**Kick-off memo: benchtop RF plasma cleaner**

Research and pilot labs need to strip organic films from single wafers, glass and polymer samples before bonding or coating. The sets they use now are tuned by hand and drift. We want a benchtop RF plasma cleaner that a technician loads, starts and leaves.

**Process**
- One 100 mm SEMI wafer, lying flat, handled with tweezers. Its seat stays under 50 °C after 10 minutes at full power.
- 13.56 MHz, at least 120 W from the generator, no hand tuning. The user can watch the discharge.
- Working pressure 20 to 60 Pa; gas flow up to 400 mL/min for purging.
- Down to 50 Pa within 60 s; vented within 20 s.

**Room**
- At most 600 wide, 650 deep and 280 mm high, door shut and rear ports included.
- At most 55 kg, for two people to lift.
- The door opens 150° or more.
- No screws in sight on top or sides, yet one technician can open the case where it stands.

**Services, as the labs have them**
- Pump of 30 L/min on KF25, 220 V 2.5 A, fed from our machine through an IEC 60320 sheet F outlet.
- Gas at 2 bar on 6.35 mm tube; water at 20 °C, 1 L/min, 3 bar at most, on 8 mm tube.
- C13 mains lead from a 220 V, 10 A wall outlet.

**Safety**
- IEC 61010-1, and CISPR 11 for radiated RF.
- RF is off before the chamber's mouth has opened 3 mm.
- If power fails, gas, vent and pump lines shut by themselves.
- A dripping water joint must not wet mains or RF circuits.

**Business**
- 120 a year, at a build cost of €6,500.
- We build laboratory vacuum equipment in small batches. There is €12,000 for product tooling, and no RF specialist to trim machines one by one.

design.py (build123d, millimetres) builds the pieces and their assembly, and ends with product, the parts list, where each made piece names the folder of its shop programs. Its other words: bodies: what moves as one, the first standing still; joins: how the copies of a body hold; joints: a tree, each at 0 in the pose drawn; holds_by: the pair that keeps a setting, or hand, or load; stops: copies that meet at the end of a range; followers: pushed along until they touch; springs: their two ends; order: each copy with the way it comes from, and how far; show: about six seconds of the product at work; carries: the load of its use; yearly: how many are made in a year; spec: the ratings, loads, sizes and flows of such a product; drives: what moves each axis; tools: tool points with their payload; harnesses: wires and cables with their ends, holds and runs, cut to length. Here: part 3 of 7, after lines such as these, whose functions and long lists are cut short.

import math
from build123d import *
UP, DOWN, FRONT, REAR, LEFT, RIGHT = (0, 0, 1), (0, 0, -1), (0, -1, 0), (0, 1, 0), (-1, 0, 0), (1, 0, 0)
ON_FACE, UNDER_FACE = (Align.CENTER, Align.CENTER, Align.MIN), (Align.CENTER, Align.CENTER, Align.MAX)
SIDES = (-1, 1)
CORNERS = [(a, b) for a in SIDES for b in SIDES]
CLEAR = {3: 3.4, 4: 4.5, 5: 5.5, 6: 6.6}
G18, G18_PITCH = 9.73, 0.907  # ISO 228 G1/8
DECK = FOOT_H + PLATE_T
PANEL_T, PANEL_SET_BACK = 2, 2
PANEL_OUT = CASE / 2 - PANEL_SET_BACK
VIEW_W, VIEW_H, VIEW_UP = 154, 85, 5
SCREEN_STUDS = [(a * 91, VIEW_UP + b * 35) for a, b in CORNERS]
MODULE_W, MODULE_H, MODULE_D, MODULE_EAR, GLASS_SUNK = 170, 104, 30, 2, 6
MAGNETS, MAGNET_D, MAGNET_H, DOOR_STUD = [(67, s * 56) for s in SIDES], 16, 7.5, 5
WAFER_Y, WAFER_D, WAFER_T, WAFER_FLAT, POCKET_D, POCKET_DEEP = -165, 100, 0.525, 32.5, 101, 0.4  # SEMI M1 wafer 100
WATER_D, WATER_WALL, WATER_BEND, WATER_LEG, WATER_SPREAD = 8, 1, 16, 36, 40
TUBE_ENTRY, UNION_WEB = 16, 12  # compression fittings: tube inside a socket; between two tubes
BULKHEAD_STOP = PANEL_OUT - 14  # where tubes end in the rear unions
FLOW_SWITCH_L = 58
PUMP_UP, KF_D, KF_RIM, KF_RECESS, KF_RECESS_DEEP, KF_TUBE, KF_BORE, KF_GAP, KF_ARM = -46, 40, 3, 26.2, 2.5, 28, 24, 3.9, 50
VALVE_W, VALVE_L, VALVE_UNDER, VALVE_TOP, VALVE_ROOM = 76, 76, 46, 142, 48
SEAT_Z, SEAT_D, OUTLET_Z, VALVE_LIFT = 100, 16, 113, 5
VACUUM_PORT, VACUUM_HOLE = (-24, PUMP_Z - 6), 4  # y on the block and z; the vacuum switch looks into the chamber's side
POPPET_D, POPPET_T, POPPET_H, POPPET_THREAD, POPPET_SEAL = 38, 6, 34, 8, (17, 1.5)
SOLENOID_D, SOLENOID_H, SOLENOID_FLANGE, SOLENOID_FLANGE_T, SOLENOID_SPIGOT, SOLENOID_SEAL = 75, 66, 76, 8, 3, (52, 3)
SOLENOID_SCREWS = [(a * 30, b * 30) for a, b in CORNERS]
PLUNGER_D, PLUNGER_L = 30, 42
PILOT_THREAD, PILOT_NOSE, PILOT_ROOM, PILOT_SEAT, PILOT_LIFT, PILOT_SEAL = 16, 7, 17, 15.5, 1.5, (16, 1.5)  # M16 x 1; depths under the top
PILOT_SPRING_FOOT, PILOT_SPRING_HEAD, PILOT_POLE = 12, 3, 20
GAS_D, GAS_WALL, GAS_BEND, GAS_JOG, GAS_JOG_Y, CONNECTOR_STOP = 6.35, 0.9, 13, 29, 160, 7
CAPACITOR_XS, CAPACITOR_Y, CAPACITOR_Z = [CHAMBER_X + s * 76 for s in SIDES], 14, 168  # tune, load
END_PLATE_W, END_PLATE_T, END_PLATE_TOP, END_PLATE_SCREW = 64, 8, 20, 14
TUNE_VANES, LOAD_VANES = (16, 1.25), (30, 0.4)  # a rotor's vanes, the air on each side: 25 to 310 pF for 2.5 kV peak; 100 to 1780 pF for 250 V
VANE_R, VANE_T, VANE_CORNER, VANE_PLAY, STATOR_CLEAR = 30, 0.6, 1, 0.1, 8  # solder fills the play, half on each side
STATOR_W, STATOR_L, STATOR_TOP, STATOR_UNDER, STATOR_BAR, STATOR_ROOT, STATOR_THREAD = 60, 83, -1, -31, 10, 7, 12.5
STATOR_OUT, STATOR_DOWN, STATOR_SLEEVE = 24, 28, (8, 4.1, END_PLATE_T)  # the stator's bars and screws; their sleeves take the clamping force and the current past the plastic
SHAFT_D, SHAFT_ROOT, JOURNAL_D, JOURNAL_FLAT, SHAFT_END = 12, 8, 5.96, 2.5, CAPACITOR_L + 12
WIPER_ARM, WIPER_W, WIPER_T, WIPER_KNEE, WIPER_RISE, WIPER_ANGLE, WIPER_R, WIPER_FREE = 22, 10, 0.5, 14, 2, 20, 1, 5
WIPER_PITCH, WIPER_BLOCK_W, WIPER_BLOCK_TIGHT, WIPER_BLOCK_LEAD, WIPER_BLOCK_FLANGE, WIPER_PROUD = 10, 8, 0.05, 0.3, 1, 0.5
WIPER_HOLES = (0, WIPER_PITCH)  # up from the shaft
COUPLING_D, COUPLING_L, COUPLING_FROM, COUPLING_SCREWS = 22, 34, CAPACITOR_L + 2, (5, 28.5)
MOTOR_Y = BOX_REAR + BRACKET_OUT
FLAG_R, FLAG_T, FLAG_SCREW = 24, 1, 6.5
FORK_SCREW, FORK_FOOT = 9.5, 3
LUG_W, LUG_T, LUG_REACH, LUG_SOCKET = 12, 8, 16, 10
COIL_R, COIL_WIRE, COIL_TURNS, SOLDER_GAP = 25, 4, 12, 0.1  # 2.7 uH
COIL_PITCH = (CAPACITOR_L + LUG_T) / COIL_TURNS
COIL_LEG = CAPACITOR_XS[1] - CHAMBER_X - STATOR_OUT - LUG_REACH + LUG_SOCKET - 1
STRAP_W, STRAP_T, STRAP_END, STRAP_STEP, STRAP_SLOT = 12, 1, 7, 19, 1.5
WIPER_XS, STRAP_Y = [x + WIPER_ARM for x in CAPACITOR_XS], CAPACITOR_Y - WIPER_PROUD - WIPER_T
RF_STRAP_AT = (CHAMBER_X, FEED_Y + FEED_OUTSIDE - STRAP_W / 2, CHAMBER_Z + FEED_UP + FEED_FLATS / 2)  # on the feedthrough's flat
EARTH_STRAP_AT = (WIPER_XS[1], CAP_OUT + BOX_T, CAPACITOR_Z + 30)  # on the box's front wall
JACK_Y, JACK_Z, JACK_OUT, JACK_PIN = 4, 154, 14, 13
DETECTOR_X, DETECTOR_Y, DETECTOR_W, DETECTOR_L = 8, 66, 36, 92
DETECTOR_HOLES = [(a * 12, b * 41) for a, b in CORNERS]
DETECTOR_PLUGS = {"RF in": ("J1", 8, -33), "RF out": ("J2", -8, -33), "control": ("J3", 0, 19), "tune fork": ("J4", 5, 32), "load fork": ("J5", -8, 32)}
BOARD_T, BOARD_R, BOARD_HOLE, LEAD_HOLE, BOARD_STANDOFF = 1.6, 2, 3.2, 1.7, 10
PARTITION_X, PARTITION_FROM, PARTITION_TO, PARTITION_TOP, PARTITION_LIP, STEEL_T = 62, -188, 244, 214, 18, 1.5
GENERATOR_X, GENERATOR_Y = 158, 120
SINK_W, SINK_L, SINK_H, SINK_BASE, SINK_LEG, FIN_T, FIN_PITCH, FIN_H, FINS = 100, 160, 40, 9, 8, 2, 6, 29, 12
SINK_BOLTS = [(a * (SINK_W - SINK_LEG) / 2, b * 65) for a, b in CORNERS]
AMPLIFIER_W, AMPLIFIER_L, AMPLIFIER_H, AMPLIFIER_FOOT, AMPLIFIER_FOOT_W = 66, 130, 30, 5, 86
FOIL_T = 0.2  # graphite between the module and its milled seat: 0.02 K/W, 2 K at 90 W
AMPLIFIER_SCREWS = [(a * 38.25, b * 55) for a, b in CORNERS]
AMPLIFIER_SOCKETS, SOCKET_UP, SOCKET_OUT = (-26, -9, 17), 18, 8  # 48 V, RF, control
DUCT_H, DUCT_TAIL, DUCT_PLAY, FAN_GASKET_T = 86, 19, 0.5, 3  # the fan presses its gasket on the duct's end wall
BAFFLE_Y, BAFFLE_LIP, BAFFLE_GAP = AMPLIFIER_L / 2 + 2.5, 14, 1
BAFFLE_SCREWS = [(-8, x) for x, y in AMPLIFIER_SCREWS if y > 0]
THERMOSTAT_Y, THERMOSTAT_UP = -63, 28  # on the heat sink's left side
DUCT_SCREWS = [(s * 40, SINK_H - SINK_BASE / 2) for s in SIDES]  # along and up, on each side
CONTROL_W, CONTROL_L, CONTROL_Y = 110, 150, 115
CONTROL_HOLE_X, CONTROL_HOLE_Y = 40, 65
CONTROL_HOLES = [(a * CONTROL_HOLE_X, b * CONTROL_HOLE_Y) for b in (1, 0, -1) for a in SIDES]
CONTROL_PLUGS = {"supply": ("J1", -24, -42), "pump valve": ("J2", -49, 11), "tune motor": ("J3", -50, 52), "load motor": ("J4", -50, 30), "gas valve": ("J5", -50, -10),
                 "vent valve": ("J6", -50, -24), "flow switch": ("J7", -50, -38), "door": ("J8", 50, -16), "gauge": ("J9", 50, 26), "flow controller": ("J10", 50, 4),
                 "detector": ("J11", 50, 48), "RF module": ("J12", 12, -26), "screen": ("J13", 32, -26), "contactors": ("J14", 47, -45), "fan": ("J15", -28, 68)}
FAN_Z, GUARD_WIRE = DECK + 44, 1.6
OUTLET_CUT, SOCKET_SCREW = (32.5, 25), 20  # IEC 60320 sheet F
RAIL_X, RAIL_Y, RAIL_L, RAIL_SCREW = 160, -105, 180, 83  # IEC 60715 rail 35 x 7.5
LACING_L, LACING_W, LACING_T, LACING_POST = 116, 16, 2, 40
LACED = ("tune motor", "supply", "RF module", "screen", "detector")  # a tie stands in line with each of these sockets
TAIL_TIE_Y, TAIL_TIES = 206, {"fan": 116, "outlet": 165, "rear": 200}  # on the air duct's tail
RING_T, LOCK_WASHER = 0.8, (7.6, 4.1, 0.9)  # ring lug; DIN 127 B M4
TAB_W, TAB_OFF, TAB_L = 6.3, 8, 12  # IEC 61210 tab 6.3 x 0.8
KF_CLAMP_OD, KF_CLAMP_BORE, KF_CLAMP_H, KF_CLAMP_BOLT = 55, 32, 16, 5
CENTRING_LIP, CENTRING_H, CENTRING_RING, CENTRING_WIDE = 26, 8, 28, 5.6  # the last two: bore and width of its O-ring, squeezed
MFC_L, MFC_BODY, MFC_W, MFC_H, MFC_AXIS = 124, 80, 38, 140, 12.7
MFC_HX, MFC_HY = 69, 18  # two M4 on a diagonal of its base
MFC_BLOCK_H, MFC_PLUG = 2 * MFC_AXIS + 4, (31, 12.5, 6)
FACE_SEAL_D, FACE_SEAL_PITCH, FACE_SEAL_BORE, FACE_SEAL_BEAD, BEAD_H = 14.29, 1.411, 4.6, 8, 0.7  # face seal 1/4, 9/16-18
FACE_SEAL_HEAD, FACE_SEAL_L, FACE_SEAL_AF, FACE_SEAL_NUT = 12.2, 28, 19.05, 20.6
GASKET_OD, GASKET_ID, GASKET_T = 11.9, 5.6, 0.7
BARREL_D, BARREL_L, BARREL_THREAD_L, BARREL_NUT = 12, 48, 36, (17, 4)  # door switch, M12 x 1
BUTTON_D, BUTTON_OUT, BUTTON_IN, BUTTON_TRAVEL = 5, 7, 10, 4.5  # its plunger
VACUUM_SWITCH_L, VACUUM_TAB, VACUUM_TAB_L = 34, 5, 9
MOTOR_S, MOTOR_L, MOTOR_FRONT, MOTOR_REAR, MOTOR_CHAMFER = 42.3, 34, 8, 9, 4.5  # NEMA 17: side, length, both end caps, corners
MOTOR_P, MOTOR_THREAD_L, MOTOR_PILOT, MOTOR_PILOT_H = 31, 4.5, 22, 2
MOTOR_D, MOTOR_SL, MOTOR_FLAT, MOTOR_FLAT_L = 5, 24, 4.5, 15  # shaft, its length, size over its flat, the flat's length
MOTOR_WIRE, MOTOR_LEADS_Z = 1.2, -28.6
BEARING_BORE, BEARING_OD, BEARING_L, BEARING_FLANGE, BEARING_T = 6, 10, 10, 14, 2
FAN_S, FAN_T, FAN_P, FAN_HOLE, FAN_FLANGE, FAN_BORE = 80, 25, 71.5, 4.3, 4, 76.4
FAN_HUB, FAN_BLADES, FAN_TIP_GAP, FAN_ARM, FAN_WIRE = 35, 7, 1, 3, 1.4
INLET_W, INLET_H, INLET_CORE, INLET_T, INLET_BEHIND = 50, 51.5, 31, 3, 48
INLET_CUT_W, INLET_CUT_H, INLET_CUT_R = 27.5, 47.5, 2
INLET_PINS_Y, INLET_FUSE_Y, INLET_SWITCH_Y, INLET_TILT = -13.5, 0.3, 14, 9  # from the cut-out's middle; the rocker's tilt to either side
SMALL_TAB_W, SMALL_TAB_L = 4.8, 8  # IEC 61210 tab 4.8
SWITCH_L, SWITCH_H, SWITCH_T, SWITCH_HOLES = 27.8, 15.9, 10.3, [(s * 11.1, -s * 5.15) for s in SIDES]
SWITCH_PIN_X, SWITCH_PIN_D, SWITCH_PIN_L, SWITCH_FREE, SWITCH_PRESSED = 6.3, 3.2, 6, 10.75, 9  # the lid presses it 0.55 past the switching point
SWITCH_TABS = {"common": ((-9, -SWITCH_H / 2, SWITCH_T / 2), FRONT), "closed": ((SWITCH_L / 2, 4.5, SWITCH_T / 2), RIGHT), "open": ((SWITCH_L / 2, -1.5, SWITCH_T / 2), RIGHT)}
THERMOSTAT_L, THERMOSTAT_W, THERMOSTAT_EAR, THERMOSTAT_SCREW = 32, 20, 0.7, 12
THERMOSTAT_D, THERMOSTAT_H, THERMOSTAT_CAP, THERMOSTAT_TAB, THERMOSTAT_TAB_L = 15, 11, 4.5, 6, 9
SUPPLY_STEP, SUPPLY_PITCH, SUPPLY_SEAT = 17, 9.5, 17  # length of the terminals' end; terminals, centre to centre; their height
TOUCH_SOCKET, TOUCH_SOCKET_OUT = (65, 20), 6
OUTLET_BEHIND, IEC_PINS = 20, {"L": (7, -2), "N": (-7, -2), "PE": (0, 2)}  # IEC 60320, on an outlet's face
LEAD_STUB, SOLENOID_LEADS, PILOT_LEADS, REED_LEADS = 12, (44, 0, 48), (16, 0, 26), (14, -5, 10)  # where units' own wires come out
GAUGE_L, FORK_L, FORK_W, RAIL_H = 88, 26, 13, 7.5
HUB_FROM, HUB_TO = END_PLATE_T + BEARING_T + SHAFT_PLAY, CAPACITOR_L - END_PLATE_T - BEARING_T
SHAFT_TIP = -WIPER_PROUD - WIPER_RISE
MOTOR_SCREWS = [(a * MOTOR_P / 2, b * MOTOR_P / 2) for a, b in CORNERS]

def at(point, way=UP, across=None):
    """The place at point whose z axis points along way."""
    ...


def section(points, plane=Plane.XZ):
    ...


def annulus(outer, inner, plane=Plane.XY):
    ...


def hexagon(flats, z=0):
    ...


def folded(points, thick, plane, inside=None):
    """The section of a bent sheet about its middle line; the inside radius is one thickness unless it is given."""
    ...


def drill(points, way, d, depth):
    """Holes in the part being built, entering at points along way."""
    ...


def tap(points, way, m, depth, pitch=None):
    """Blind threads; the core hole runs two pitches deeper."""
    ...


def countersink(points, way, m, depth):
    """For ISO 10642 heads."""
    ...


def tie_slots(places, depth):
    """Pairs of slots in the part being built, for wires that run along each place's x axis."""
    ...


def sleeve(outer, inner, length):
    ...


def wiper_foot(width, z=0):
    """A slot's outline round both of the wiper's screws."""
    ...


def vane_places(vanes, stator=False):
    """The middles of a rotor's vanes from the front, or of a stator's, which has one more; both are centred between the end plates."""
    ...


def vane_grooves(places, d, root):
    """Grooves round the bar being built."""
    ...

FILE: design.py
def make_stator_vane():
    """Its two forks straddle the bars. Origin: on the shaft's axis, in the middle of its thickness."""
    with BuildPart() as vane:
        with BuildSketch() as outline:
            with Locations((0, STATOR_TOP)):
                Rectangle(STATOR_W, STATOR_TOP - STATOR_UNDER, align=(Align.CENTER, Align.MAX))
            Circle(STATOR_CLEAR, mode=Mode.SUBTRACT)
            with Locations(*[(s * STATOR_OUT, -STATOR_DOWN - STATOR_BAR / 2) for s in SIDES]):
                SlotCenterToCenter(STATOR_BAR, STATOR_ROOT + VANE_PLAY, rotation=90, mode=Mode.SUBTRACT)
            levels = outline.vertices().group_by(Axis.Y)
            fillet(levels[0] + levels[-1], VANE_CORNER)
        extrude(amount=VANE_T / 2, both=True)
    return vane.part


def make_stator_bar(vanes):
    with BuildPart() as bar:
        with Locations((0, 0, END_PLATE_T)):
            Cylinder(STATOR_BAR / 2, STATOR_L, align=ON_FACE)
        vane_grooves(vane_places(vanes, stator=True), STATOR_BAR, STATOR_ROOT)
        for z, way in ((END_PLATE_T, UP), (END_PLATE_T + STATOR_L, DOWN)):
            tap([(0, 0, z)], way, 4, STATOR_THREAD)
    return bar.part


def make_tune_stator_bar():
    return make_stator_bar(TUNE_VANES)


def make_load_stator_bar():
    return make_stator_bar(LOAD_VANES)


def make_stator_sleeve():
    return sleeve(*STATOR_SLEEVE)


def make_rotor_vane():
    """Origin: on the shaft's axis, in the middle of its thickness."""
    with BuildPart() as vane:
        with BuildSketch() as outline:
            Circle(VANE_R)
            Circle((SHAFT_ROOT + VANE_PLAY) / 2, mode=Mode.SUBTRACT)
            Rectangle(2 * VANE_R, 3 * VANE_R, align=(Align.MAX, Align.CENTER), mode=Mode.SUBTRACT)
            fillet(outline.vertices().group_by(Axis.X)[0], VANE_CORNER)
        extrude(amount=VANE_T / 2, both=True)
    return vane.part


def make_rotor_shaft(vanes):
    """Its rear shoulder runs on the bush's flange, and so centres its vanes between the stator's."""
    journal, body = JOURNAL_D / 2, SHAFT_D / 2
    with BuildPart() as shaft:
        revolve(section([(0, SHAFT_TIP), (journal - 0.4, SHAFT_TIP), (journal, SHAFT_TIP + 0.4), (journal, HUB_FROM), (body, HUB_FROM), (body, HUB_TO),
                         (journal, HUB_TO), (journal, SHAFT_END - 0.4), (journal - 0.4, SHAFT_END), (0, SHAFT_END)]), Axis.Z)
        vane_grooves(vane_places(vanes), SHAFT_D, SHAFT_ROOT)
        with Locations((0, JOURNAL_FLAT, COUPLING_FROM + 1)):
            Box(SHAFT_D, SHAFT_D, SHAFT_END, align=(Align.CENTER, Align.MIN, Align.MIN), mode=Mode.SUBTRACT)
    return shaft.part


def make_tune_rotor_shaft():
    return make_rotor_shaft(TUNE_VANES)


def make_load_rotor_shaft():
    return make_rotor_shaft(LOAD_VANES)


def make_coupling():
    """It insulates the rotor from its motor: a web stands between the two bores."""
    motor_in = CAPACITOR_Y + COUPLING_FROM + COUPLING_L - (MOTOR_Y - MOTOR_SL)
    with BuildPart() as coupling:
        Cylinder(COUPLING_D / 2, COUPLING_L, align=ON_FACE)
        drill([(0, 0, 0)], UP, 6, SHAFT_END - COUPLING_FROM + 0.5)
        drill([(0, 0, COUPLING_L)], DOWN, MOTOR_D + 0.05, motor_in + 0.5)
        drill([(0, COUPLING_D / 2, z) for z in COUPLING_SCREWS], FRONT, 4, COUPLING_D / 2)  # M4 set screws
        tap([(s * FLAG_SCREW, 0, COUPLING_L) for s in SIDES], DOWN, 3, 8)
    return coupling.part


def make_limit_flag():
    """Its two edges pass the light fork at the two ends of the rotor's travel."""
    with BuildPart() as flag:
        with BuildSketch():
            Circle(FLAG_R)
            Rectangle(2 * FLAG_R, FLAG_R, align=(Align.CENTER, Align.MAX), mode=Mode.INTERSECT)
            Circle(COUPLING_D / 2 + 1)
            Circle(MOTOR_D / 2 + 0.5, mode=Mode.SUBTRACT)
            with Locations(*[(s * FLAG_SCREW, 0) for s in SIDES]):
                Circle(CLEAR[3] / 2, mode=Mode.SUBTRACT)
        extrude(amount=FLAG_T)
    return flag.part


def make_wiper():
    """A cranked leaf whose tongue presses on the shaft's tip with 3 to 5 N. Origin: the shaft's axis, level with its block's face."""
    half, run = WIPER_T / 2, WIPER_RISE / math.tan(math.radians(WIPER_ANGLE))
    line = [(-WIPER_ARM - WIPER_W, -half), (-WIPER_KNEE, -half), (run - WIPER_KNEE, -half - WIPER_RISE), (WIPER_W, -half - WIPER_RISE)]
    with BuildPart() as wiper:
        extrude(folded(line, WIPER_T, Plane.XZ, WIPER_R), WIPER_PITCH + WIPER_W, both=True)
        with BuildSketch():
            add(wiper_foot(WIPER_W))
            with Locations((-WIPER_ARM / 2, 0)):
                SlotCenterToCenter(WIPER_ARM, WIPER_W)
            with Locations(*[(-WIPER_ARM, w) for w in WIPER_HOLES]):
                Circle(CLEAR[4] / 2, mode=Mode.SUBTRACT)
        extrude(amount=WIPER_W, both=True, mode=Mode.INTERSECT)
    return wiper.part


def make_wiper_block():
    """Pressed into the front plate from inside; its shape keeps it from turning, and the wiper draws its flange onto the plate."""
    with BuildPart() as block:
        extrude(wiper_foot(WIPER_BLOCK_W + WIPER_BLOCK_TIGHT, -WIPER_PROUD), WIPER_PROUD + END_PLATE_T)
        chamfer(block.edges().group_by(Axis.Z)[0], WIPER_BLOCK_LEAD)
        extrude(wiper_foot(WIPER_BLOCK_W + 2 * WIPER_BLOCK_FLANGE, END_PLATE_T), WIPER_BLOCK_FLANGE)
        with Locations(*[(-WIPER_ARM, w) for w in WIPER_HOLES]):
            Hole(2)  # M4 through
    return block.part


def make_coil_lug():
    """The coil's leg is soldered into its end. Origin: the middle of the screw's hole."""
    with BuildPart() as lug:
        with Locations((LUG_REACH, 0, 0)):
            Box(LUG_REACH + LUG_W / 2, LUG_W, LUG_T, align=(Align.MAX, Align.CENTER, Align.CENTER))
        Hole(CLEAR[4] / 2)
        drill([(LUG_REACH, 0, 0)], LEFT, COIL_WIRE + 2 * SOLDER_GAP, LUG_SOCKET)
    return lug.part


def make_matching_coil():
    """Wound about z from z = 0; both legs leave it at -y."""
    with BuildPart() as coil:
        with BuildLine() as path:
            turns = [Helix(COIL_PITCH, COIL_PITCH, COIL_R, (0, 0, k * COIL_PITCH), mode=Mode.PRIVATE).rotate(Axis.Z, -90) for k in range(COIL_TURNS)]
            lead = Vector(COIL_LEG, 0, 0)
            first = Line(turns[0] @ 0 - lead, turns[0] @ 0)
            add(turns)
            Line(turns[-1] @ 1, turns[-1] @ 1 + lead)
        with BuildSketch(Plane(origin=first @ 0, z_dir=lead)):
            Circle(COIL_WIRE / 2)
        sweep(path=path.wire())
    return coil.part


def rf_strap_line():
    half, (_, y, z) = STRAP_T / 2, RF_STRAP_AT
    low = z - CAPACITOR_Z + half
    return [(y - STRAP_W / 2 - STRAP_Y, low), (-half, low), (-half, WIPER_PITCH + STRAP_END)]


def make_rf_strap():
    """It lies flat on the feedthrough, so that its screw is driven from above. Origin: its lower hole on the tune wiper."""
    (front, low), run = rf_strap_line()[0], RF_STRAP_AT[0] - WIPER_XS[0]
    with BuildPart() as strap:
        extrude(folded(rf_strap_line(), STRAP_T, Plane.YZ), STRAP_W / 2, both=True)
        with BuildSketch(Plane.XY.offset(low)):
            with Locations((run / 2, front + STRAP_W / 2)):
                SlotCenterToCenter(run, STRAP_W)
            with Locations((run, front + STRAP_W / 2)):
                SlotCenterToCenter(STRAP_SLOT, CLEAR[4] + 0.5, rotation=90, mode=Mode.SUBTRACT)
        extrude(amount=STRAP_T / 2, both=True)
        drill([(0, 0, w) for w in WIPER_HOLES], FRONT, CLEAR[4], STRAP_T)
    return strap.part


def earth_strap_line():
    half, (_, y, z) = STRAP_T / 2, EARTH_STRAP_AT
    wall = y - STRAP_Y + half
    return [(-STRAP_END, -half), (STRAP_STEP, -half), (STRAP_STEP, wall), (z - CAPACITOR_Z + STRAP_END, wall)]


def make_earth_strap():
    """Origin: its lower hole on the load wiper; x points up."""
    tip, wall = earth_strap_line()[-1]
    with BuildPart() as strap:
        extrude(folded(earth_strap_line(), STRAP_T, Plane.XY), STRAP_W / 2, both=True)
        drill([(w, 0, 0) for w in WIPER_HOLES] + [(tip - STRAP_END, wall + STRAP_T / 2, 0)], FRONT, CLEAR[4], STRAP_T)
    return strap.part


def bare_board(width, length, holes):
    with BuildPart() as board:
        with BuildSketch():
            RectangleRounded(width, length, BOARD_R)
            with Locations(*holes):
                Circle(BOARD_HOLE / 2, mode=Mode.SUBTRACT)
        extrude(amount=BOARD_T)
    return board.part


def make_detector_board():
    with BuildPart() as board:
        add(bare_board(DETECTOR_W, DETECTOR_L, DETECTOR_HOLES))
        drill([(*DETECTOR_PLUGS[lead][1:], 0) for lead in ("RF in", "RF out")], UP, LEAD_HOLE, BOARD_T)
    return board.part


# Generator and controls


def make_control_board():
    return bare_board(CONTROL_W, CONTROL_L, CONTROL_HOLES)


def make_lacing_bar():
    """It stands over the control board's front edge and takes the looms' pull off the sockets."""
    with BuildPart() as bar:
        with BuildSketch():
            RectangleRounded(LACING_L, LACING_W, 3)
        extrude(amount=LACING_T)
        drill([(s * CONTROL_HOLE_X, 0, 0) for s in SIDES], UP, CLEAR[3], LACING_T)
        tie_slots([at((CONTROL_PLUGS[name][1], 0, 0), UP, REAR) for name in LACED], LACING_T)
    return bar.part


def make_heat_sink():
    """An extrusion that stands on its two outer legs, fins down. Origin: the middle of its footprint."""
    under = SINK_H - SINK_BASE
    with BuildPart() as sink:
        with BuildSketch(Plane.XZ):
            Rectangle(SINK_W, SINK_H, align=(Align.CENTER, Align.MIN))
            Rectangle(SINK_W - 2 * SINK_LEG, under, align=(Align.CENTER, Align.MIN), mode=Mode.SUBTRACT)
            with Locations((0, under - FIN_H)):
                with GridLocations(FIN_PITCH, 0, FINS, 1):
                    Rectangle(FIN_T, FIN_H, align=(Align.CENTER, Align.MIN))
        extrude(amount=SINK_L / 2, both=True)
        tap([(x, y, 0) for x, y in SINK_BOLTS], UP, 4, 12)
        drill([(x, y, SINK_H) for x, y in AMPLIFIER_SCREWS] + [(x, BAFFLE_Y - y, SINK_H) for y, x in BAFFLE_SCREWS], DOWN, 4, SINK_BASE)  # M4 through
        for s in SIDES:
            tap([(s * SINK_W / 2, y, z) for y, z in DUCT_SCREWS], (-s, 0, 0), 4, 8)
        drill([(-SINK_W / 2, THERMOSTAT_Y + s * THERMOSTAT_SCREW, THERMOSTAT_UP) for s in SIDES], RIGHT, 3, SINK_LEG)  # M3 through
    return sink.part


def duct_lines():
    """The middle lines of the duct's sections across and along the machine."""
    x, y, z = (SINK_W + STEEL_T) / 2, SINK_L / 2 + DUCT_TAIL - STEEL_T / 2, DUCT_H + STEEL_T / 2
    return [(-x, DUCT_PLAY), (-x, z), (x, z), (x, DUCT_PLAY)], [(-SINK_L / 2, z), (y, z), (y, DUCT_PLAY)]


def make_air_duct():
    """It leads the fan's air through the fins and screens the RF module. Origin: as the heat sink's."""
    across, along = duct_lines()
    corner, rear = 2 * STEEL_T, SINK_L / 2 + DUCT_TAIL
    wall_h = DUCT_H - corner - DUCT_PLAY
    with BuildPart() as duct:
        extrude(folded(across, STEEL_T, Plane.XZ.offset(SINK_L / 2)), SINK_L + DUCT_TAIL - corner, dir=REAR)
        extrude(folded(along, STEEL_T, Plane.YZ), SINK_W / 2 - STEEL_T, both=True)
        with Locations(*[(x, rear - STEEL_T - DUCT_PLAY, z) for x, z in across[::3]]):
            Box(STEEL_T, corner, wall_h, align=(Align.CENTER, Align.MAX, Align.MIN))  # the walls close the corners under the reliefs
        with Locations((0, *along[-1])):
            Box(SINK_W + corner, STEEL_T, wall_h, align=ON_FACE)
        drill([(0, rear, FAN_Z - DECK)], FRONT, FAN_BORE - 2, STEEL_T)
        for s in SIDES:
            drill([(s * SINK_W / 2, y, up) for y, up in DUCT_SCREWS], (s, 0, 0), CLEAR[4], STEEL_T)
        with Locations((-SINK_W / 2, THERMOSTAT_Y, THERMOSTAT_UP)):
            Box(2 * STEEL_T, THERMOSTAT_L + 2, THERMOSTAT_W + 2, mode=Mode.SUBTRACT)  # a notch round the thermostat
        drill([(a, CONTROL_Y - GENERATOR_Y + b, DUCT_H) for a, b in CONTROL_HOLES], UP, 4.2, STEEL_T)  # clinch standoffs M3
        tie_slots([Pos(x - GENERATOR_X, TAIL_TIE_Y - GENERATOR_Y, DUCT_H) for x in TAIL_TIES.values()], STEEL_T)
    return duct.part


def baffle_line():
    half = STEEL_T / 2
    return [(-BAFFLE_LIP, half), (half, half), (half, DUCT_H - SINK_H - BAFFLE_GAP)]


def make_air_baffle():
    """It shuts the duct above the heat sink, so that the air cannot pass the fins by."""
    with BuildPart() as baffle:
        extrude(folded(baffle_line(), STEEL_T, Plane.XZ), SINK_W / 2 - BAFFLE_GAP, both=True)
        drill([(x, y, 0) for x, y in BAFFLE_SCREWS], UP, CLEAR[4], STEEL_T)
    return baffle.part


# Bought units


def make_kf_clamp_half():
    """The hinge lies at -x and the fork for the swing bolt at +x."""
    r, bore, root = KF_CLAMP_OD / 2, KF_CLAMP_BORE / 2, KF_D / 2 + 2
    mouth, floor = (KF_GAP / 2 + KF_RIM + (KF_D / 2 - x) * math.tan(math.radians(15)) for x in (bore, root))
    with BuildPart() as half:
        with BuildSketch():
            Circle(r)
            Rectangle(r + 14, 18, align=(Align.MIN, Align.CENTER))
            Rectangle(r + 2, 16, align=(Align.MAX, Align.CENTER))
            with Locations((0, 1)):
                Rectangle(4 * r, 2 * r, align=(Align.CENTER, Align.MAX), mode=Mode.SUBTRACT)
        extrude(amount=KF_CLAMP_H / 2, both=True)
        with Locations((-r - 4, 0)):
            Cylinder(6, KF_CLAMP_H / 2, align=ON_FACE)
            Cylinder(6.3, KF_CLAMP_H / 2, align=UNDER_FACE, mode=Mode.SUBTRACT)
        with Locations((r + 11, 0)):
            Box(KF_CLAMP_BOLT + 6, 20, KF_CLAMP_BOLT + 0.4, mode=Mode.SUBTRACT)
        revolve(section([(0, -KF_CLAMP_H), (bore, -KF_CLAMP_H), (bore, -mouth), (root, -floor), (root, floor), (bore, mouth), (bore, KF_CLAMP_H), (0, KF_CLAMP_H)]), Axis.Z, mode=Mode.SUBTRACT)
    return half.part


def make_kf_clamp_bolt():
    with BuildPart() as bolt:
        with Locations(Location((KF_CLAMP_OD / 2 + 8, -6, 0), (90, 0, 0))):
            Cylinder(KF_CLAMP_BOLT / 2, 38)
        with Locations(Location((KF_CLAMP_OD / 2 + 8, 11, 0), (90, 0, 0))):
            Cylinder(5, 4)  # eye
        with Locations(Location((KF_CLAMP_OD / 2 + 8, -13, 0), (90, 0, 0))):
            Cylinder(5.5, 8)  # wing nut
        with Locations((KF_CLAMP_OD / 2 + 8, -18, 0)):
            Box(3, 10, 26)
    return bolt.part


def make_centring_ring():
    with BuildPart() as ring:
        Cylinder(CENTRING_LIP / 2, CENTRING_H)
        Cylinder(CENTRING_RING / 2, KF_GAP)
        Hole(KF_BORE / 2)
    return ring.part


def make_centring_seal():
    with BuildPart() as seal:
        with BuildSketch(Plane.XZ):
            with Locations((CENTRING_RING / 2 + CENTRING_WIDE / 2, 0)):
                RectangleRounded(CENTRING_WIDE, KF_GAP, 0.4 * KF_GAP)  # squeezed between the faces
        revolve(axis=Axis.Z)
    return seal.part

def bead():
    """The section of a face seal from its bore outward; the bead's top lies on z = 0."""
    r = FACE_SEAL_BEAD / 2
    return [(FACE_SEAL_BORE / 2, BEAD_H), (r - 0.6, BEAD_H), (r, 0), (r + 0.6, BEAD_H)]


def face_seal_end(length):
    r = FACE_SEAL_D / 2
    with BuildPart() as end:
        revolve(section(bead() + [(r - 0.8, BEAD_H), (r, 1.5), (r, 13), (r - 1.2, 13), (r - 1.2, length), (FACE_SEAL_BORE / 2, length)]), Axis.Z)
    return end.part


def make_flow_controller_block():
    with BuildPart() as block:
        Box(MFC_BODY, MFC_W, MFC_BLOCK_H, align=ON_FACE)
        with Locations(*[at((s * MFC_L / 2, 0, MFC_AXIS), (-s, 0, 0)) for s in SIDES]):
            add(face_seal_end((MFC_L - MFC_BODY) / 2))
        drill([(s * MFC_HX / 2, s * MFC_HY / 2, 0) for s in SIDES], UP, 4, 5)
        drill([(-MFC_L / 2, 0, MFC_AXIS)], RIGHT, FACE_SEAL_BORE, MFC_L)
    return block.part


def make_flow_controller_case():
    with BuildPart() as case:
        with Locations((0, 0, MFC_BLOCK_H)):
            Box(MFC_BODY - 2, MFC_W - 1, MFC_H - MFC_BLOCK_H - MFC_PLUG[2], align=ON_FACE)
        fillet(case.edges().filter_by(Axis.Y).group_by(Axis.Z)[-1], 4)
        with Locations((0, 0, MFC_H)):
            Box(*MFC_PLUG, align=UNDER_FACE)  # D-sub 9
    return case.part


def make_face_seal_gland():
    head, tube = FACE_SEAL_HEAD / 2, GAS_D / 2
    with BuildPart() as gland:
        revolve(section(bead() + [(head, BEAD_H), (head, 5), (tube + 1, 5), (tube + 1, 9), (tube, 10), (tube, FACE_SEAL_L), (FACE_SEAL_BORE / 2, FACE_SEAL_L)]), Axis.Z)
    return gland.part


def make_face_seal_nut():
    with BuildPart() as nut:
        extrude(hexagon(FACE_SEAL_AF, 8.2), -FACE_SEAL_NUT)
        Hole(GAS_D / 2 + 1.2)
        drill([(0, 0, 5.05)], DOWN, FACE_SEAL_D, FACE_SEAL_NUT)
        drill([(0, -FACE_SEAL_AF, 0.5)], REAR, 1.6, 2 * FACE_SEAL_AF)  # leak holes
    return nut.part


def make_face_seal_gasket():
    return sleeve(GASKET_OD, GASKET_ID, GASKET_T)


def make_door_switch():
    """Origin: the barrel's front face."""
    with BuildPart() as barrel:
        Cylinder(BARREL_D / 2, BARREL_THREAD_L, align=UNDER_FACE)
        Cylinder(4, BARREL_L, align=UNDER_FACE)
        drill([(0, 0, 0)], DOWN, BUTTON_D + 0.1, BUTTON_IN)
        drill([(0, 0, 2 - BUTTON_IN)], DOWN, BUTTON_D + 2.1, BUTTON_TRAVEL + 2)
        drill([(0, 0, -BARREL_L)], UP, 5.6, 7)  # plug M8
    return barrel.part


def make_door_switch_plunger():
    with BuildPart() as plunger:
        with Locations((0, 0, -BUTTON_IN)):
            Cylinder(BUTTON_D / 2, BUTTON_IN + BUTTON_OUT, align=ON_FACE)
            Cylinder(BUTTON_D / 2 + 1, 2, align=ON_FACE)
        fillet(plunger.edges().group_by(Axis.Z)[-1], 2)
    return plunger.part


def make_vacuum_switch_port():
    """Origin: the face that seats on the valve block."""
    with BuildPart() as port:
        Cylinder(G18 / 2, 7, align=UNDER_FACE)
        extrude(hexagon(24), 14)
        drill([(0, 0, -7)], UP, VACUUM_HOLE, 15)
    return port.part


def make_vacuum_switch():
    with BuildPart() as switch:
        with Locations((0, 0, VACUUM_SWITCH_L)):
            Cylinder(11, VACUUM_SWITCH_L - 14, align=UNDER_FACE)
            with GridLocations(2 * VACUUM_TAB, 0, 2, 1):
                Box(RING_T, TAB_W, VACUUM_TAB_L, align=ON_FACE)
    return switch.part


def motor_length(top, tall):
    """A length of the body behind the flange."""
    with BuildPart() as block:
        with Locations((0, 0, top)):
            Box(MOTOR_S, MOTOR_S, tall, align=UNDER_FACE)
        chamfer(block.edges().filter_by(Axis.Z), MOTOR_CHAMFER)
    return block.part


def make_motor_caps():
    with BuildPart() as caps:
        add(motor_length(0, MOTOR_FRONT))
        Cylinder(MOTOR_PILOT / 2, MOTOR_PILOT_H, align=ON_FACE)
        drill([(0, 0, MOTOR_PILOT_H)], DOWN, MOTOR_D + 0.2, MOTOR_PILOT_H + MOTOR_FRONT - 1)
        drill([(0, 0, MOTOR_PILOT_H)], DOWN, 9, 0.6)  # in front of the bearing
        drill([(x, y, 0) for x, y in MOTOR_SCREWS], DOWN, 3, MOTOR_THREAD_L)
        add(motor_length(MOTOR_REAR - MOTOR_L, MOTOR_REAR))
        with Locations((0, -MOTOR_S / 2, MOTOR_LEADS_Z)):
            Box(4 * MOTOR_WIRE + 1.5, 4, MOTOR_WIRE + 1.5, mode=Mode.SUBTRACT)  # where the leads come out
        drill([(x, y, -MOTOR_L) for x, y in MOTOR_SCREWS], UP, 5.6, 1.2)  # the case screws' heads lie in these
    return caps.part


def make_motor_stator():
    return motor_length(-MOTOR_FRONT, MOTOR_L - MOTOR_FRONT - MOTOR_REAR)


def make_motor_shaft():
    with BuildPart() as shaft:
        with Locations((0, 0, MOTOR_SL)):
            Cylinder(MOTOR_D / 2, MOTOR_SL + MOTOR_FRONT - 1.2, align=UNDER_FACE)
        chamfer(shaft.edges().group_by(Axis.Z)[-1], 0.3)
        with Locations((0, MOTOR_FLAT - MOTOR_D / 2, MOTOR_SL)):
            Box(MOTOR_D, MOTOR_D, MOTOR_FLAT_L, align=(Align.CENTER, Align.MIN, Align.MAX), mode=Mode.SUBTRACT)
    return shaft.part


def make_motor_leads():
    with BuildPart() as leads:
        with Locations(at((0, 2 - MOTOR_S / 2, MOTOR_LEADS_Z), FRONT)):
            with GridLocations(MOTOR_WIRE + 0.06, 0, 4, 1):
                Cylinder(MOTOR_WIRE / 2, LEAD_STUB + 2, align=ON_FACE)
    return leads.part


def make_rotor_bush():
    with BuildPart() as bush:
        extrude(annulus(BEARING_FLANGE, BEARING_BORE), BEARING_T)
        extrude(annulus(BEARING_OD, BEARING_BORE), BEARING_T - BEARING_L)
        rims = bush.edges().filter_by(GeomType.CIRCLE).group_by(Axis.Z)
        chamfer(rims[0] + rims[-1], 0.3)
    return bush.part


def make_fan_frame():
    with BuildPart() as frame:
        with BuildSketch(Plane.XY, Plane.XY.offset(FAN_T - FAN_FLANGE)):
            RectangleRounded(FAN_S, FAN_S, 3.5)
        extrude(amount=FAN_FLANGE)
        Cylinder(FAN_S / 2 - 0.2, FAN_T, align=ON_FACE)
        Hole(FAN_BORE / 2)
        with BuildSketch():  # the motor's base on four struts
            Circle(FAN_HUB / 2)
            for turn in (0, 90):
                Rectangle(FAN_BORE + 1, 2 * FAN_WIRE + 1.4, rotation=turn)
        extrude(amount=FAN_ARM)
        drill([(a * FAN_P / 2, b * FAN_P / 2, 0) for a, b in CORNERS], UP, FAN_HOLE, FAN_T)
        with Locations((0, 1 - (FAN_HUB + FAN_S) / 2, FAN_WIRE / 2)):
            Box(2 * FAN_WIRE + 0.1, FAN_S, FAN_WIRE + 0.1, mode=Mode.SUBTRACT)  # the leads' channel, out through the flange
    return frame.part


def make_fan_rotor():
    low, high, tip = FAN_ARM + 0.4, FAN_T - 0.5, FAN_BORE / 2 - FAN_TIP_GAP
    middle, tall = (low + high) / 2, high - low
    with BuildPart() as blade:
        for r, lean in ((FAN_HUB / 2 - 0.6, 48), (tip + 2, 28)):
            c, s = math.cos(math.radians(lean)), math.sin(math.radians(lean))
            half = (tall - 2) / s / 2
            with BuildSketch(Plane((r, 0, middle), (0, c, s), RIGHT)):
                with BuildLine():
                    ThreePointArc((-half, 0), (0, half / 7 + 1), (half, 0))
                    ThreePointArc((half, 0), (0, half / 7), (-half, 0))
                make_face()
        loft()
        with Locations((0, 0, middle)):
            Cylinder(tip, tall, mode=Mode.INTERSECT)
    with BuildPart() as rotor:
        with Locations((0, 0, middle)):
            Cylinder(FAN_HUB / 2, tall)
        fillet(rotor.edges().group_by(Axis.Z)[-1], 1.4)
        with PolarLocations(0, FAN_BLADES):
            add(blade.part)
    return rotor.part


def make_fan_leads():
    start = FAN_HUB / 2 - 0.9
    with BuildPart() as leads:
        with Locations(*[at((s * FAN_WIRE / 2, -start, FAN_WIRE / 2), FRONT) for s in SIDES]):
            Cylinder(FAN_WIRE / 2 - 0.02, FAN_S / 2 + LEAD_STUB - start, align=ON_FACE)
    return leads.part


def make_mains_inlet():
    floor = INLET_T - 16.5  # the pins stand on it
    with BuildPart() as inlet:
        with BuildSketch():
            RectangleRounded(INLET_CORE, INLET_H, 2)
            with GridLocations(2 * SOCKET_SCREW, 0, 2, 1):
                Circle(INLET_W / 2 - SOCKET_SCREW)
            make_hull()
        extrude(amount=INLET_T)
        with BuildSketch():
            RectangleRounded(INLET_CUT_W - 0.4, INLET_CUT_H - 0.4, INLET_CUT_R + 0.3)
        extrude(amount=-INLET_BEHIND)
        with BuildSketch(Plane.XY.offset(INLET_T)):
            with Locations((0, INLET_PINS_Y)):
                Polygon((-12.3, -8.3), (12.3, -8.3), (12.3, 3.3), (7.3, 8.3), (-7.3, 8.3), (-12.3, 3.3), align=None)
        extrude(amount=-16.5, mode=Mode.SUBTRACT)
        with Locations(*[(x, INLET_PINS_Y + y, floor - 0.5) for x, y in IEC_PINS.values()]):
            Box(2, 4, 15.5, align=ON_FACE)
        with Locations(*[(x, INLET_PINS_Y + y, -INLET_BEHIND) for x, y in IEC_PINS.values()]):
            Box(0.8, SMALL_TAB_W, 2 * SMALL_TAB_L)  # behind fuse, switch and filter
        with Locations((0, INLET_SWITCH_Y, INLET_T)):
            Box(19.2, 13, 18, mode=Mode.SUBTRACT)  # the rocker's well
        countersink([(s * SOCKET_SCREW, 0, INLET_T) for s in SIDES], DOWN, 3, INLET_T)
        with BuildSketch(Plane.XY.offset(INLET_T)):  # the fuse drawer and the notch to pull it out
            with Locations((0, INLET_FUSE_Y)):
                Rectangle(24, 8)
                Rectangle(23, 7, mode=Mode.SUBTRACT)
            with Locations((0, INLET_FUSE_Y - 3)):
                Rectangle(7, 2)
        extrude(amount=-1.5, mode=Mode.SUBTRACT)
    return inlet.part


def make_mains_rocker():
    with BuildPart() as rocker:
        with BuildSketch(Plane.XZ):
            Polygon((-8.8, 3.2), (0, 1.8), (8.8, 3.2), (8.2, -3), (-8.2, -3), align=None)
        extrude(amount=6.3, both=True)
    return rocker.part.moved(Location((0, INLET_SWITCH_Y, INLET_T - 1), (0, -INLET_TILT, 0)))


def kf_port(length):
    """A KF25 flange with its face on z = 0 and its tube up to length."""
    back = KF_RIM + (KF_D - KF_TUBE) / 2 * math.tan(math.radians(15))
    with BuildPart() as port:
        revolve(section([(KF_BORE / 2, KF_RECESS_DEEP), (KF_RECESS / 2, KF_RECESS_DEEP), (KF_RECESS / 2, 0), (KF_D / 2, 0), (KF_D / 2, KF_RIM), (KF_TUBE / 2, back),
                         (KF_TUBE / 2, length), (KF_BORE / 2, length)]), Axis.Z)
    return port.part


def make_kf_tee():
    with BuildPart() as tee:
        Cylinder(KF_TUBE / 2, 2 * KF_ARM - 20)
        with Locations(at((0, 0, 0), RIGHT)):
            Cylinder(KF_TUBE / 2 - 0.1, KF_ARM - 10, align=ON_FACE)
        with Locations(at((0, 0, -KF_ARM), UP), at((0, 0, KF_ARM), DOWN), at((KF_ARM, 0, 0), LEFT)):
            add(kf_port(10))
        drill([(0, 0, -KF_ARM)], UP, KF_BORE, 2 * KF_ARM)
        drill([(0, 0, 0)], RIGHT, KF_BORE - 0.2, KF_ARM)
    return tee.part


def make_gauge_port():
    with BuildPart() as port:
        add(kf_port(28))
        with Locations((0, 0, 28)):
            Cylinder(KF_TUBE / 2, 2, align=UNDER_FACE)
    return port.part


def make_gauge_head():
    with BuildPart() as head:
        with BuildSketch(Plane.XY.offset(28)):
            RectangleRounded(33, 33, 4)
        extrude(amount=54)
        with Locations((0, 0, GAUGE_L)):
            Box(12.5, 27, 6, align=UNDER_FACE)  # D-sub 9
            Box(8, 21, 6, align=UNDER_FACE, mode=Mode.SUBTRACT)
    return head.part


def make_pump_solenoid():
    """Its plunger runs in a closed tube, so nothing passes the wall of the vacuum. Origin: the flange's sealing face."""
    with BuildPart() as solenoid:
        with BuildSketch():
            RectangleRounded(SOLENOID_FLANGE, SOLENOID_FLANGE, 5)
        extrude(amount=SOLENOID_FLANGE_T)
        Cylinder(SOLENOID_D / 2, SOLENOID_H, align=ON_FACE)
        chamfer(solenoid.edges().group_by(Axis.Z)[-1], 2)
        Cylinder(VALVE_ROOM / 2 - 0.1, SOLENOID_SPIGOT, align=UNDER_FACE)
        with Locations(SOLENOID_LEADS):
            Box(12, 12, 10, align=(Align.MAX, Align.CENTER, Align.CENTER))
        drill([(0, 0, -SOLENOID_SPIGOT)], UP, PLUNGER_D + 0.1, SEAT_Z + POPPET_H + PLUNGER_L + VALVE_LIFT - VALVE_TOP + SOLENOID_SPIGOT)
        drill([(x, y, 0) for x, y in SOLENOID_SCREWS], UP, CLEAR[4], SOLENOID_FLANGE_T)
    return solenoid.part


def make_pump_plunger():
    with BuildPart() as plunger:
        Cylinder(PLUNGER_D / 2, PLUNGER_L, align=ON_FACE)
        tap([(0, 0, 0)], UP, 5, POPPET_THREAD + 2)
        drill([(5.5, 0, 0)], UP, 1.5, PLUNGER_L)  # vents the room above it
    return plunger.part


def make_pilot_solenoid():
    """Origin: the face that seats on the manifold."""
    with BuildPart() as pilot:
        extrude(hexagon(22), 5)
        Cylinder(PILOT_THREAD / 2, PILOT_NOSE, align=UNDER_FACE)
        with Locations((0, 0, 5)):
            Cylinder(13, 30, align=ON_FACE)
        extrude(hexagon(12, 35), 5)
        with Locations(PILOT_LEADS):
            Box(6, 8, 8, align=(Align.MAX, Align.CENTER, Align.CENTER))
        drill([(0, 0, -PILOT_NOSE)], UP, 11.5, PILOT_NOSE - PILOT_SPRING_HEAD)
        drill([(0, 0, -PILOT_NOSE)], UP, 8.1, PILOT_NOSE + PILOT_POLE)
    return pilot.part


def make_pilot_plunger():
    with BuildPart() as plunger:
        with Locations((0, 0, -PILOT_SEAT)):
            Cylinder(4, PILOT_SEAT + PILOT_POLE - PILOT_LIFT, align=ON_FACE)
        with Locations((0, 0, -PILOT_SPRING_FOOT)):
            Cylinder(5.5, 1.5, align=UNDER_FACE)
        drill([(0, 0, -PILOT_SEAT)], UP, 6, 1.7)
    return plunger.part


def make_pilot_tip():
    with BuildPart() as tip:
        with Locations((0, 0, 1.7 - PILOT_SEAT)):
            Cylinder(3, 2, align=UNDER_FACE)
    return tip.part


def make_gas_connector():
    with BuildPart() as connector:
        Cylinder(G18 / 2, 7, align=UNDER_FACE)
        extrude(hexagon(14), 6)
        Cylinder(5.5, 9, align=ON_FACE)
        extrude(hexagon(14, 9), CONNECTOR_STOP + TUBE_ENTRY - 9)
        Hole(GAS_D / 2 - GAS_WALL)
        drill([(0, 0, CONNECTOR_STOP)], UP, GAS_D, TUBE_ENTRY)
    return connector.part


def make_vent_filter():
    with BuildPart() as vent:
        Cylinder(G18 / 2, 7, align=UNDER_FACE)
        extrude(hexagon(14), 5)
        Cone(6, 4.5, 22, align=ON_FACE)
        drill([(0, 0, -7)], UP, 5, 26)
        drill([(-7, 0, z) for z in (9, 13, 17)], RIGHT, 1.5, 14)  # its pores
    return vent.part


def make_water_union():
    with BuildPart() as union:
        extrude(hexagon(14, -4), 8)
        Cylinder(6.35, 2 * TUBE_ENTRY)
        for s in SIDES:
            extrude(hexagon(16, s * (UNION_WEB / 2 + TUBE_ENTRY)), -s * 14)
            drill([(0, 0, s * UNION_WEB / 2)], (0, 0, s), WATER_D, TUBE_ENTRY)
        Hole(WATER_D / 2 - WATER_WALL)
    return union.part


def make_flow_switch():
    """Origin: where the pipe ends in its socket."""
    with BuildPart() as switch:
        extrude(hexagon(16, -TUBE_ENTRY), 14)
        Cylinder(6.35, 8)
        with Locations((0, 0, 2)):
            Box(22, 22, 32, align=ON_FACE)
        with Locations((REED_LEADS[0], 0, 18)):
            Box(8, 10, 26)  # reed contact
        Cylinder(WATER_D / 2, FLOW_SWITCH_L, align=ON_FACE)
        Hole(WATER_D / 2 - WATER_WALL)
        drill([(0, 0, 0)], DOWN, WATER_D, TUBE_ENTRY)
    return switch.part


def make_bulkhead_union(tube):
    """Origin: on the panel's outer face."""
    stop = BULKHEAD_STOP - PANEL_OUT
    with BuildPart() as union:
        extrude(hexagon(tube + 10), 6)
        with Locations((0, 0, stop - 8)):
            Cylinder(tube / 2 + 2.5, 18 - stop, align=ON_FACE)
        extrude(hexagon(tube + 8, 10), 14)
        Hole(tube / 2 - 0.9)
        drill([(0, 0, stop)], DOWN, tube, TUBE_ENTRY)
        drill([(0, 0, 8)], UP, tube, TUBE_ENTRY)
    return union.part


def make_bulkhead_nuts(tube):
    stop = BULKHEAD_STOP - PANEL_OUT
    with BuildPart() as nuts:
        extrude(hexagon(tube + 10, -PANEL_T), -4)
        extrude(hexagon(tube + 8, stop - TUBE_ENTRY), 14)
        Hole(tube / 2)
        drill([(0, 0, 0)], DOWN, tube + 5, 8 - stop)
    return nuts.part


def make_touch_panel():
    with BuildPart() as panel:
        Box(MODULE_W, MODULE_H, MODULE_D, align=UNDER_FACE)
        with Locations(*[(x, y - VIEW_UP) for x, y in SCREEN_STUDS]):
            Box(14, 14, MODULE_EAR, align=UNDER_FACE)
            Hole(CLEAR[3] / 2)
        Box(VIEW_W, VIEW_H, GLASS_SUNK + 1.5, align=UNDER_FACE, mode=Mode.SUBTRACT)
        with Locations((*TOUCH_SOCKET, -MODULE_D)):
            Box(21, 9, TOUCH_SOCKET_OUT, align=UNDER_FACE)  # header 3.81, five poles: supply, RS-485 and screen
            Box(19.5, 7.5, TOUCH_SOCKET_OUT, align=UNDER_FACE, mode=Mode.SUBTRACT)
    return panel.part


def make_touch_glass():
    with BuildPart() as glass:
        with Locations((0, 0, -GLASS_SUNK)):
            Box(VIEW_W, VIEW_H, 1.5, align=UNDER_FACE)
    return glass.part


def make_door_magnet():
    with BuildPart() as magnet:
        Cylinder(MAGNET_D / 2, MAGNET_H, align=UNDER_FACE)
        Cylinder(2, DOOR_STUD, align=ON_FACE)
        extrude(annulus(13.5, 12, Plane.XY.offset(-MAGNET_H)), 0.5, mode=Mode.SUBTRACT)
    return magnet.part


def make_wafer():
    with BuildPart() as wafer:
        with BuildSketch():
            Circle(WAFER_D / 2)
            with Locations((0, -math.sqrt(WAFER_D**2 - WAFER_FLAT**2) / 2)):
                Rectangle(WAFER_D, WAFER_D, align=(Align.CENTER, Align.MAX), mode=Mode.SUBTRACT)
        extrude(amount=WAFER_T)
    return wafer.part


def make_light_fork():
    with BuildPart() as fork:
        Box(FORK_L, FORK_W, FORK_FOOT, align=ON_FACE)
        Box(7, FORK_W, 16, align=ON_FACE)
        with Locations((0, 0, 7)):
            Box(7, 5, 9, align=ON_FACE, mode=Mode.SUBTRACT)
        drill([(s * FORK_SCREW, 0, 0) for s in SIDES], UP, 3.2, FORK_FOOT)
    return fork.part


def make_lid_switch():
    """Size V3, lying on its side; y points to the plunger."""
    with BuildPart() as switch:
        with BuildSketch():
            RectangleRounded(SWITCH_L, SWITCH_H, 1)
        extrude(amount=SWITCH_T)
        drill([(x, y, 0) for x, y in SWITCH_HOLES], UP, 3.1, SWITCH_T)
        drill([(SWITCH_PIN_X, SWITCH_H / 2, SWITCH_T / 2)], FRONT, SWITCH_PIN_D + 0.1, SWITCH_PIN_L)
        with Locations(*[at(root, way, UP) for root, way in SWITCH_TABS.values()]):
            Box(SMALL_TAB_W, 0.5, SMALL_TAB_L, align=ON_FACE)
    return switch.part


def make_lid_switch_plunger():
    with BuildPart() as plunger:
        with Locations(at((SWITCH_PIN_X, SWITCH_FREE, SWITCH_T / 2), FRONT)):
            Cylinder(SWITCH_PIN_D / 2, SWITCH_PIN_L, align=ON_FACE)
        fillet(plunger.edges().group_by(Axis.Y)[-1], 1)
    return plunger.part


def make_thermostat_flange():
    """Origin: the middle of the sensing face."""
    with BuildPart() as flange:
        with BuildSketch():
            Circle(THERMOSTAT_W / 2)
            SlotOverall(THERMOSTAT_L, THERMOSTAT_L - 2 * THERMOSTAT_SCREW)
        extrude(amount=THERMOSTAT_EAR)
        Cylinder(THERMOSTAT_D / 2 + 1, THERMOSTAT_CAP, align=ON_FACE)
        drill([(s * THERMOSTAT_SCREW, 0, 0) for s in SIDES], UP, CLEAR[3], THERMOSTAT_EAR)
    return flange.part


def make_thermostat():
    with BuildPart() as thermostat:
        with Locations((0, 0, THERMOSTAT_H)):
            Cylinder(THERMOSTAT_D / 2, THERMOSTAT_H - THERMOSTAT_CAP, align=UNDER_FACE)
            Box(1.6, THERMOSTAT_D - 2, 1.5, align=ON_FACE)  # a rib between the tabs
            with GridLocations(2 * THERMOSTAT_TAB, 0, 2, 1):
                Box(RING_T, TAB_W, THERMOSTAT_TAB_L, align=ON_FACE)
    return thermostat.part


def make_rf_jack():
    """BNC, IEC 61169-8. Origin: on the wall's outer face."""
    with BuildPart() as jack:
        Cylinder(6.35, 2, align=ON_FACE)
        Cylinder(4.8, JACK_OUT, align=ON_FACE)
        Cylinder(4.75, 8, align=UNDER_FACE)
        Cylinder(1, JACK_PIN, align=UNDER_FACE)
        drill([(0, 0, JACK_OUT)], DOWN, 8.2, 8)
        Cylinder(2.35, JACK_OUT - 0.5, align=ON_FACE)  # the insulator round the socket
        drill([(0, 0, JACK_OUT)], DOWN, 1.4, 6)
    return jack.part


def make_rf_module():
    with BuildPart() as module:
        Box(AMPLIFIER_FOOT_W, AMPLIFIER_L, AMPLIFIER_FOOT, align=ON_FACE)
        Box(AMPLIFIER_W, AMPLIFIER_L, AMPLIFIER_H, align=ON_FACE)
        drill([(x, y, 0) for x, y in AMPLIFIER_SCREWS], UP, CLEAR[4], AMPLIFIER_FOOT)
        with BuildSketch(Plane.XZ.offset(AMPLIFIER_L / 2)):
            supply, out, control = ((x, SOCKET_UP) for x in AMPLIFIER_SOCKETS)
            with Locations(supply):
                Rectangle(12, 9)  # header 5.08, two poles
            with Locations(out):
                Circle(4.8)  # BNC
            with Locations(control):
                Rectangle(20, 11)  # D-sub 9: set point, enable, readings
        extrude(amount=SOCKET_OUT)
    return module.part


def make_thermal_foil():
    with BuildPart() as foil:
        Box(AMPLIFIER_FOOT_W, AMPLIFIER_L, FOIL_T, align=ON_FACE)
        drill([(x, y, 0) for x, y in AMPLIFIER_SCREWS], UP, CLEAR[4], FOIL_T)
    return foil.part


def supply_screw(size, pole):
    """The seat of a supply's terminal; the poles count from 1."""
    return ((size[0] - SUPPLY_STEP) / 2, 3 + (pole - 0.5) * SUPPLY_PITCH - size[1] / 2, SUPPLY_SEAT)


def make_power_supply(size, holes, m, deep, terminals, vents, vents_x, fan):
    """The terminals lie at +x. Origin: the middle of the base."""
    length, width, height = size
    edge, side = length / 2 - SUPPLY_STEP, 3 + (terminals * SUPPLY_PITCH - width) / 2
    with BuildPart() as supply:
        with Locations((-SUPPLY_STEP / 2, 0)):
            Box(length - SUPPLY_STEP, width, height, align=ON_FACE)
        Box(length, width, 1.5, align=ON_FACE)
        with Locations((edge + SUPPLY_STEP / 2 - 1, side)):
            Box(SUPPLY_STEP - 2, terminals * SUPPLY_PITCH + 1.5, SUPPLY_SEAT, align=ON_FACE)
            with GridLocations(0, SUPPLY_PITCH, 1, terminals + 1):
                Box(SUPPLY_STEP - 2, 1.5, height - 5, align=ON_FACE)
        with Locations((0, 0, 2.5)):
            with Locations(*[supply_screw(size, k + 1) for k in range(terminals)]):
                Cylinder(0.35 * SUPPLY_PITCH, 2.5, align=UNDER_FACE)
                Box(0.6 * SUPPLY_PITCH, 1, 1.6, mode=Mode.SUBTRACT)
        with Locations(at((edge, width / 2 - 5, height / 2), RIGHT)):
            Cylinder(2.5, 4, align=ON_FACE)  # trims the output voltage
        with Locations((vents_x, 0, height)):
            with GridLocations(8, 8, *vents):
                Cylinder(2.5, 2, mode=Mode.SUBTRACT)
        if fan:
            with BuildSketch(Plane.XY.offset(height)):
                with Locations(((fan - length) / 2 + 8, 0)):
                    for r in (1, 0.78, 0.56):
                        Circle(r * fan / 2)
                        Circle(r * fan / 2 - 4, mode=Mode.SUBTRACT)
                    Rectangle(fan, 3, mode=Mode.SUBTRACT)
                    Rectangle(3, fan, mode=Mode.SUBTRACT)
            extrude(amount=-1, mode=Mode.SUBTRACT)
        drill([(x, y, 0) for x, y in holes], UP, m, deep)
    return supply.part


def make_terminal_cover(size, terminals):
    length, width, height = size
    row = terminals * SUPPLY_PITCH
    with BuildPart() as cover:
        with Locations((length / 2, 3 + (row - width) / 2, height - 0.5)):
            Box(SUPPLY_STEP - 0.3, row + 1.5, 1.2, align=(Align.MAX, Align.CENTER, Align.MAX))
            Box(1.2, row + 1.5, 7, align=(Align.MAX, Align.CENTER, Align.MAX))
    return cover.part


def make_rail():
    with BuildPart() as rail:
        half = [(13.5, 0), (13.5, RAIL_H - 1), (17.5, RAIL_H - 1), (17.5, RAIL_H), (12.5, RAIL_H), (12.5, 1)]
        extrude(section(half + [(-y, z) for y, z in reversed(half)], Plane.YZ), RAIL_L / 2, both=True)
        drill([(s * RAIL_SCREW, 0, 0) for s in SIDES], UP, CLEAR[4], 1)
    return rail.part
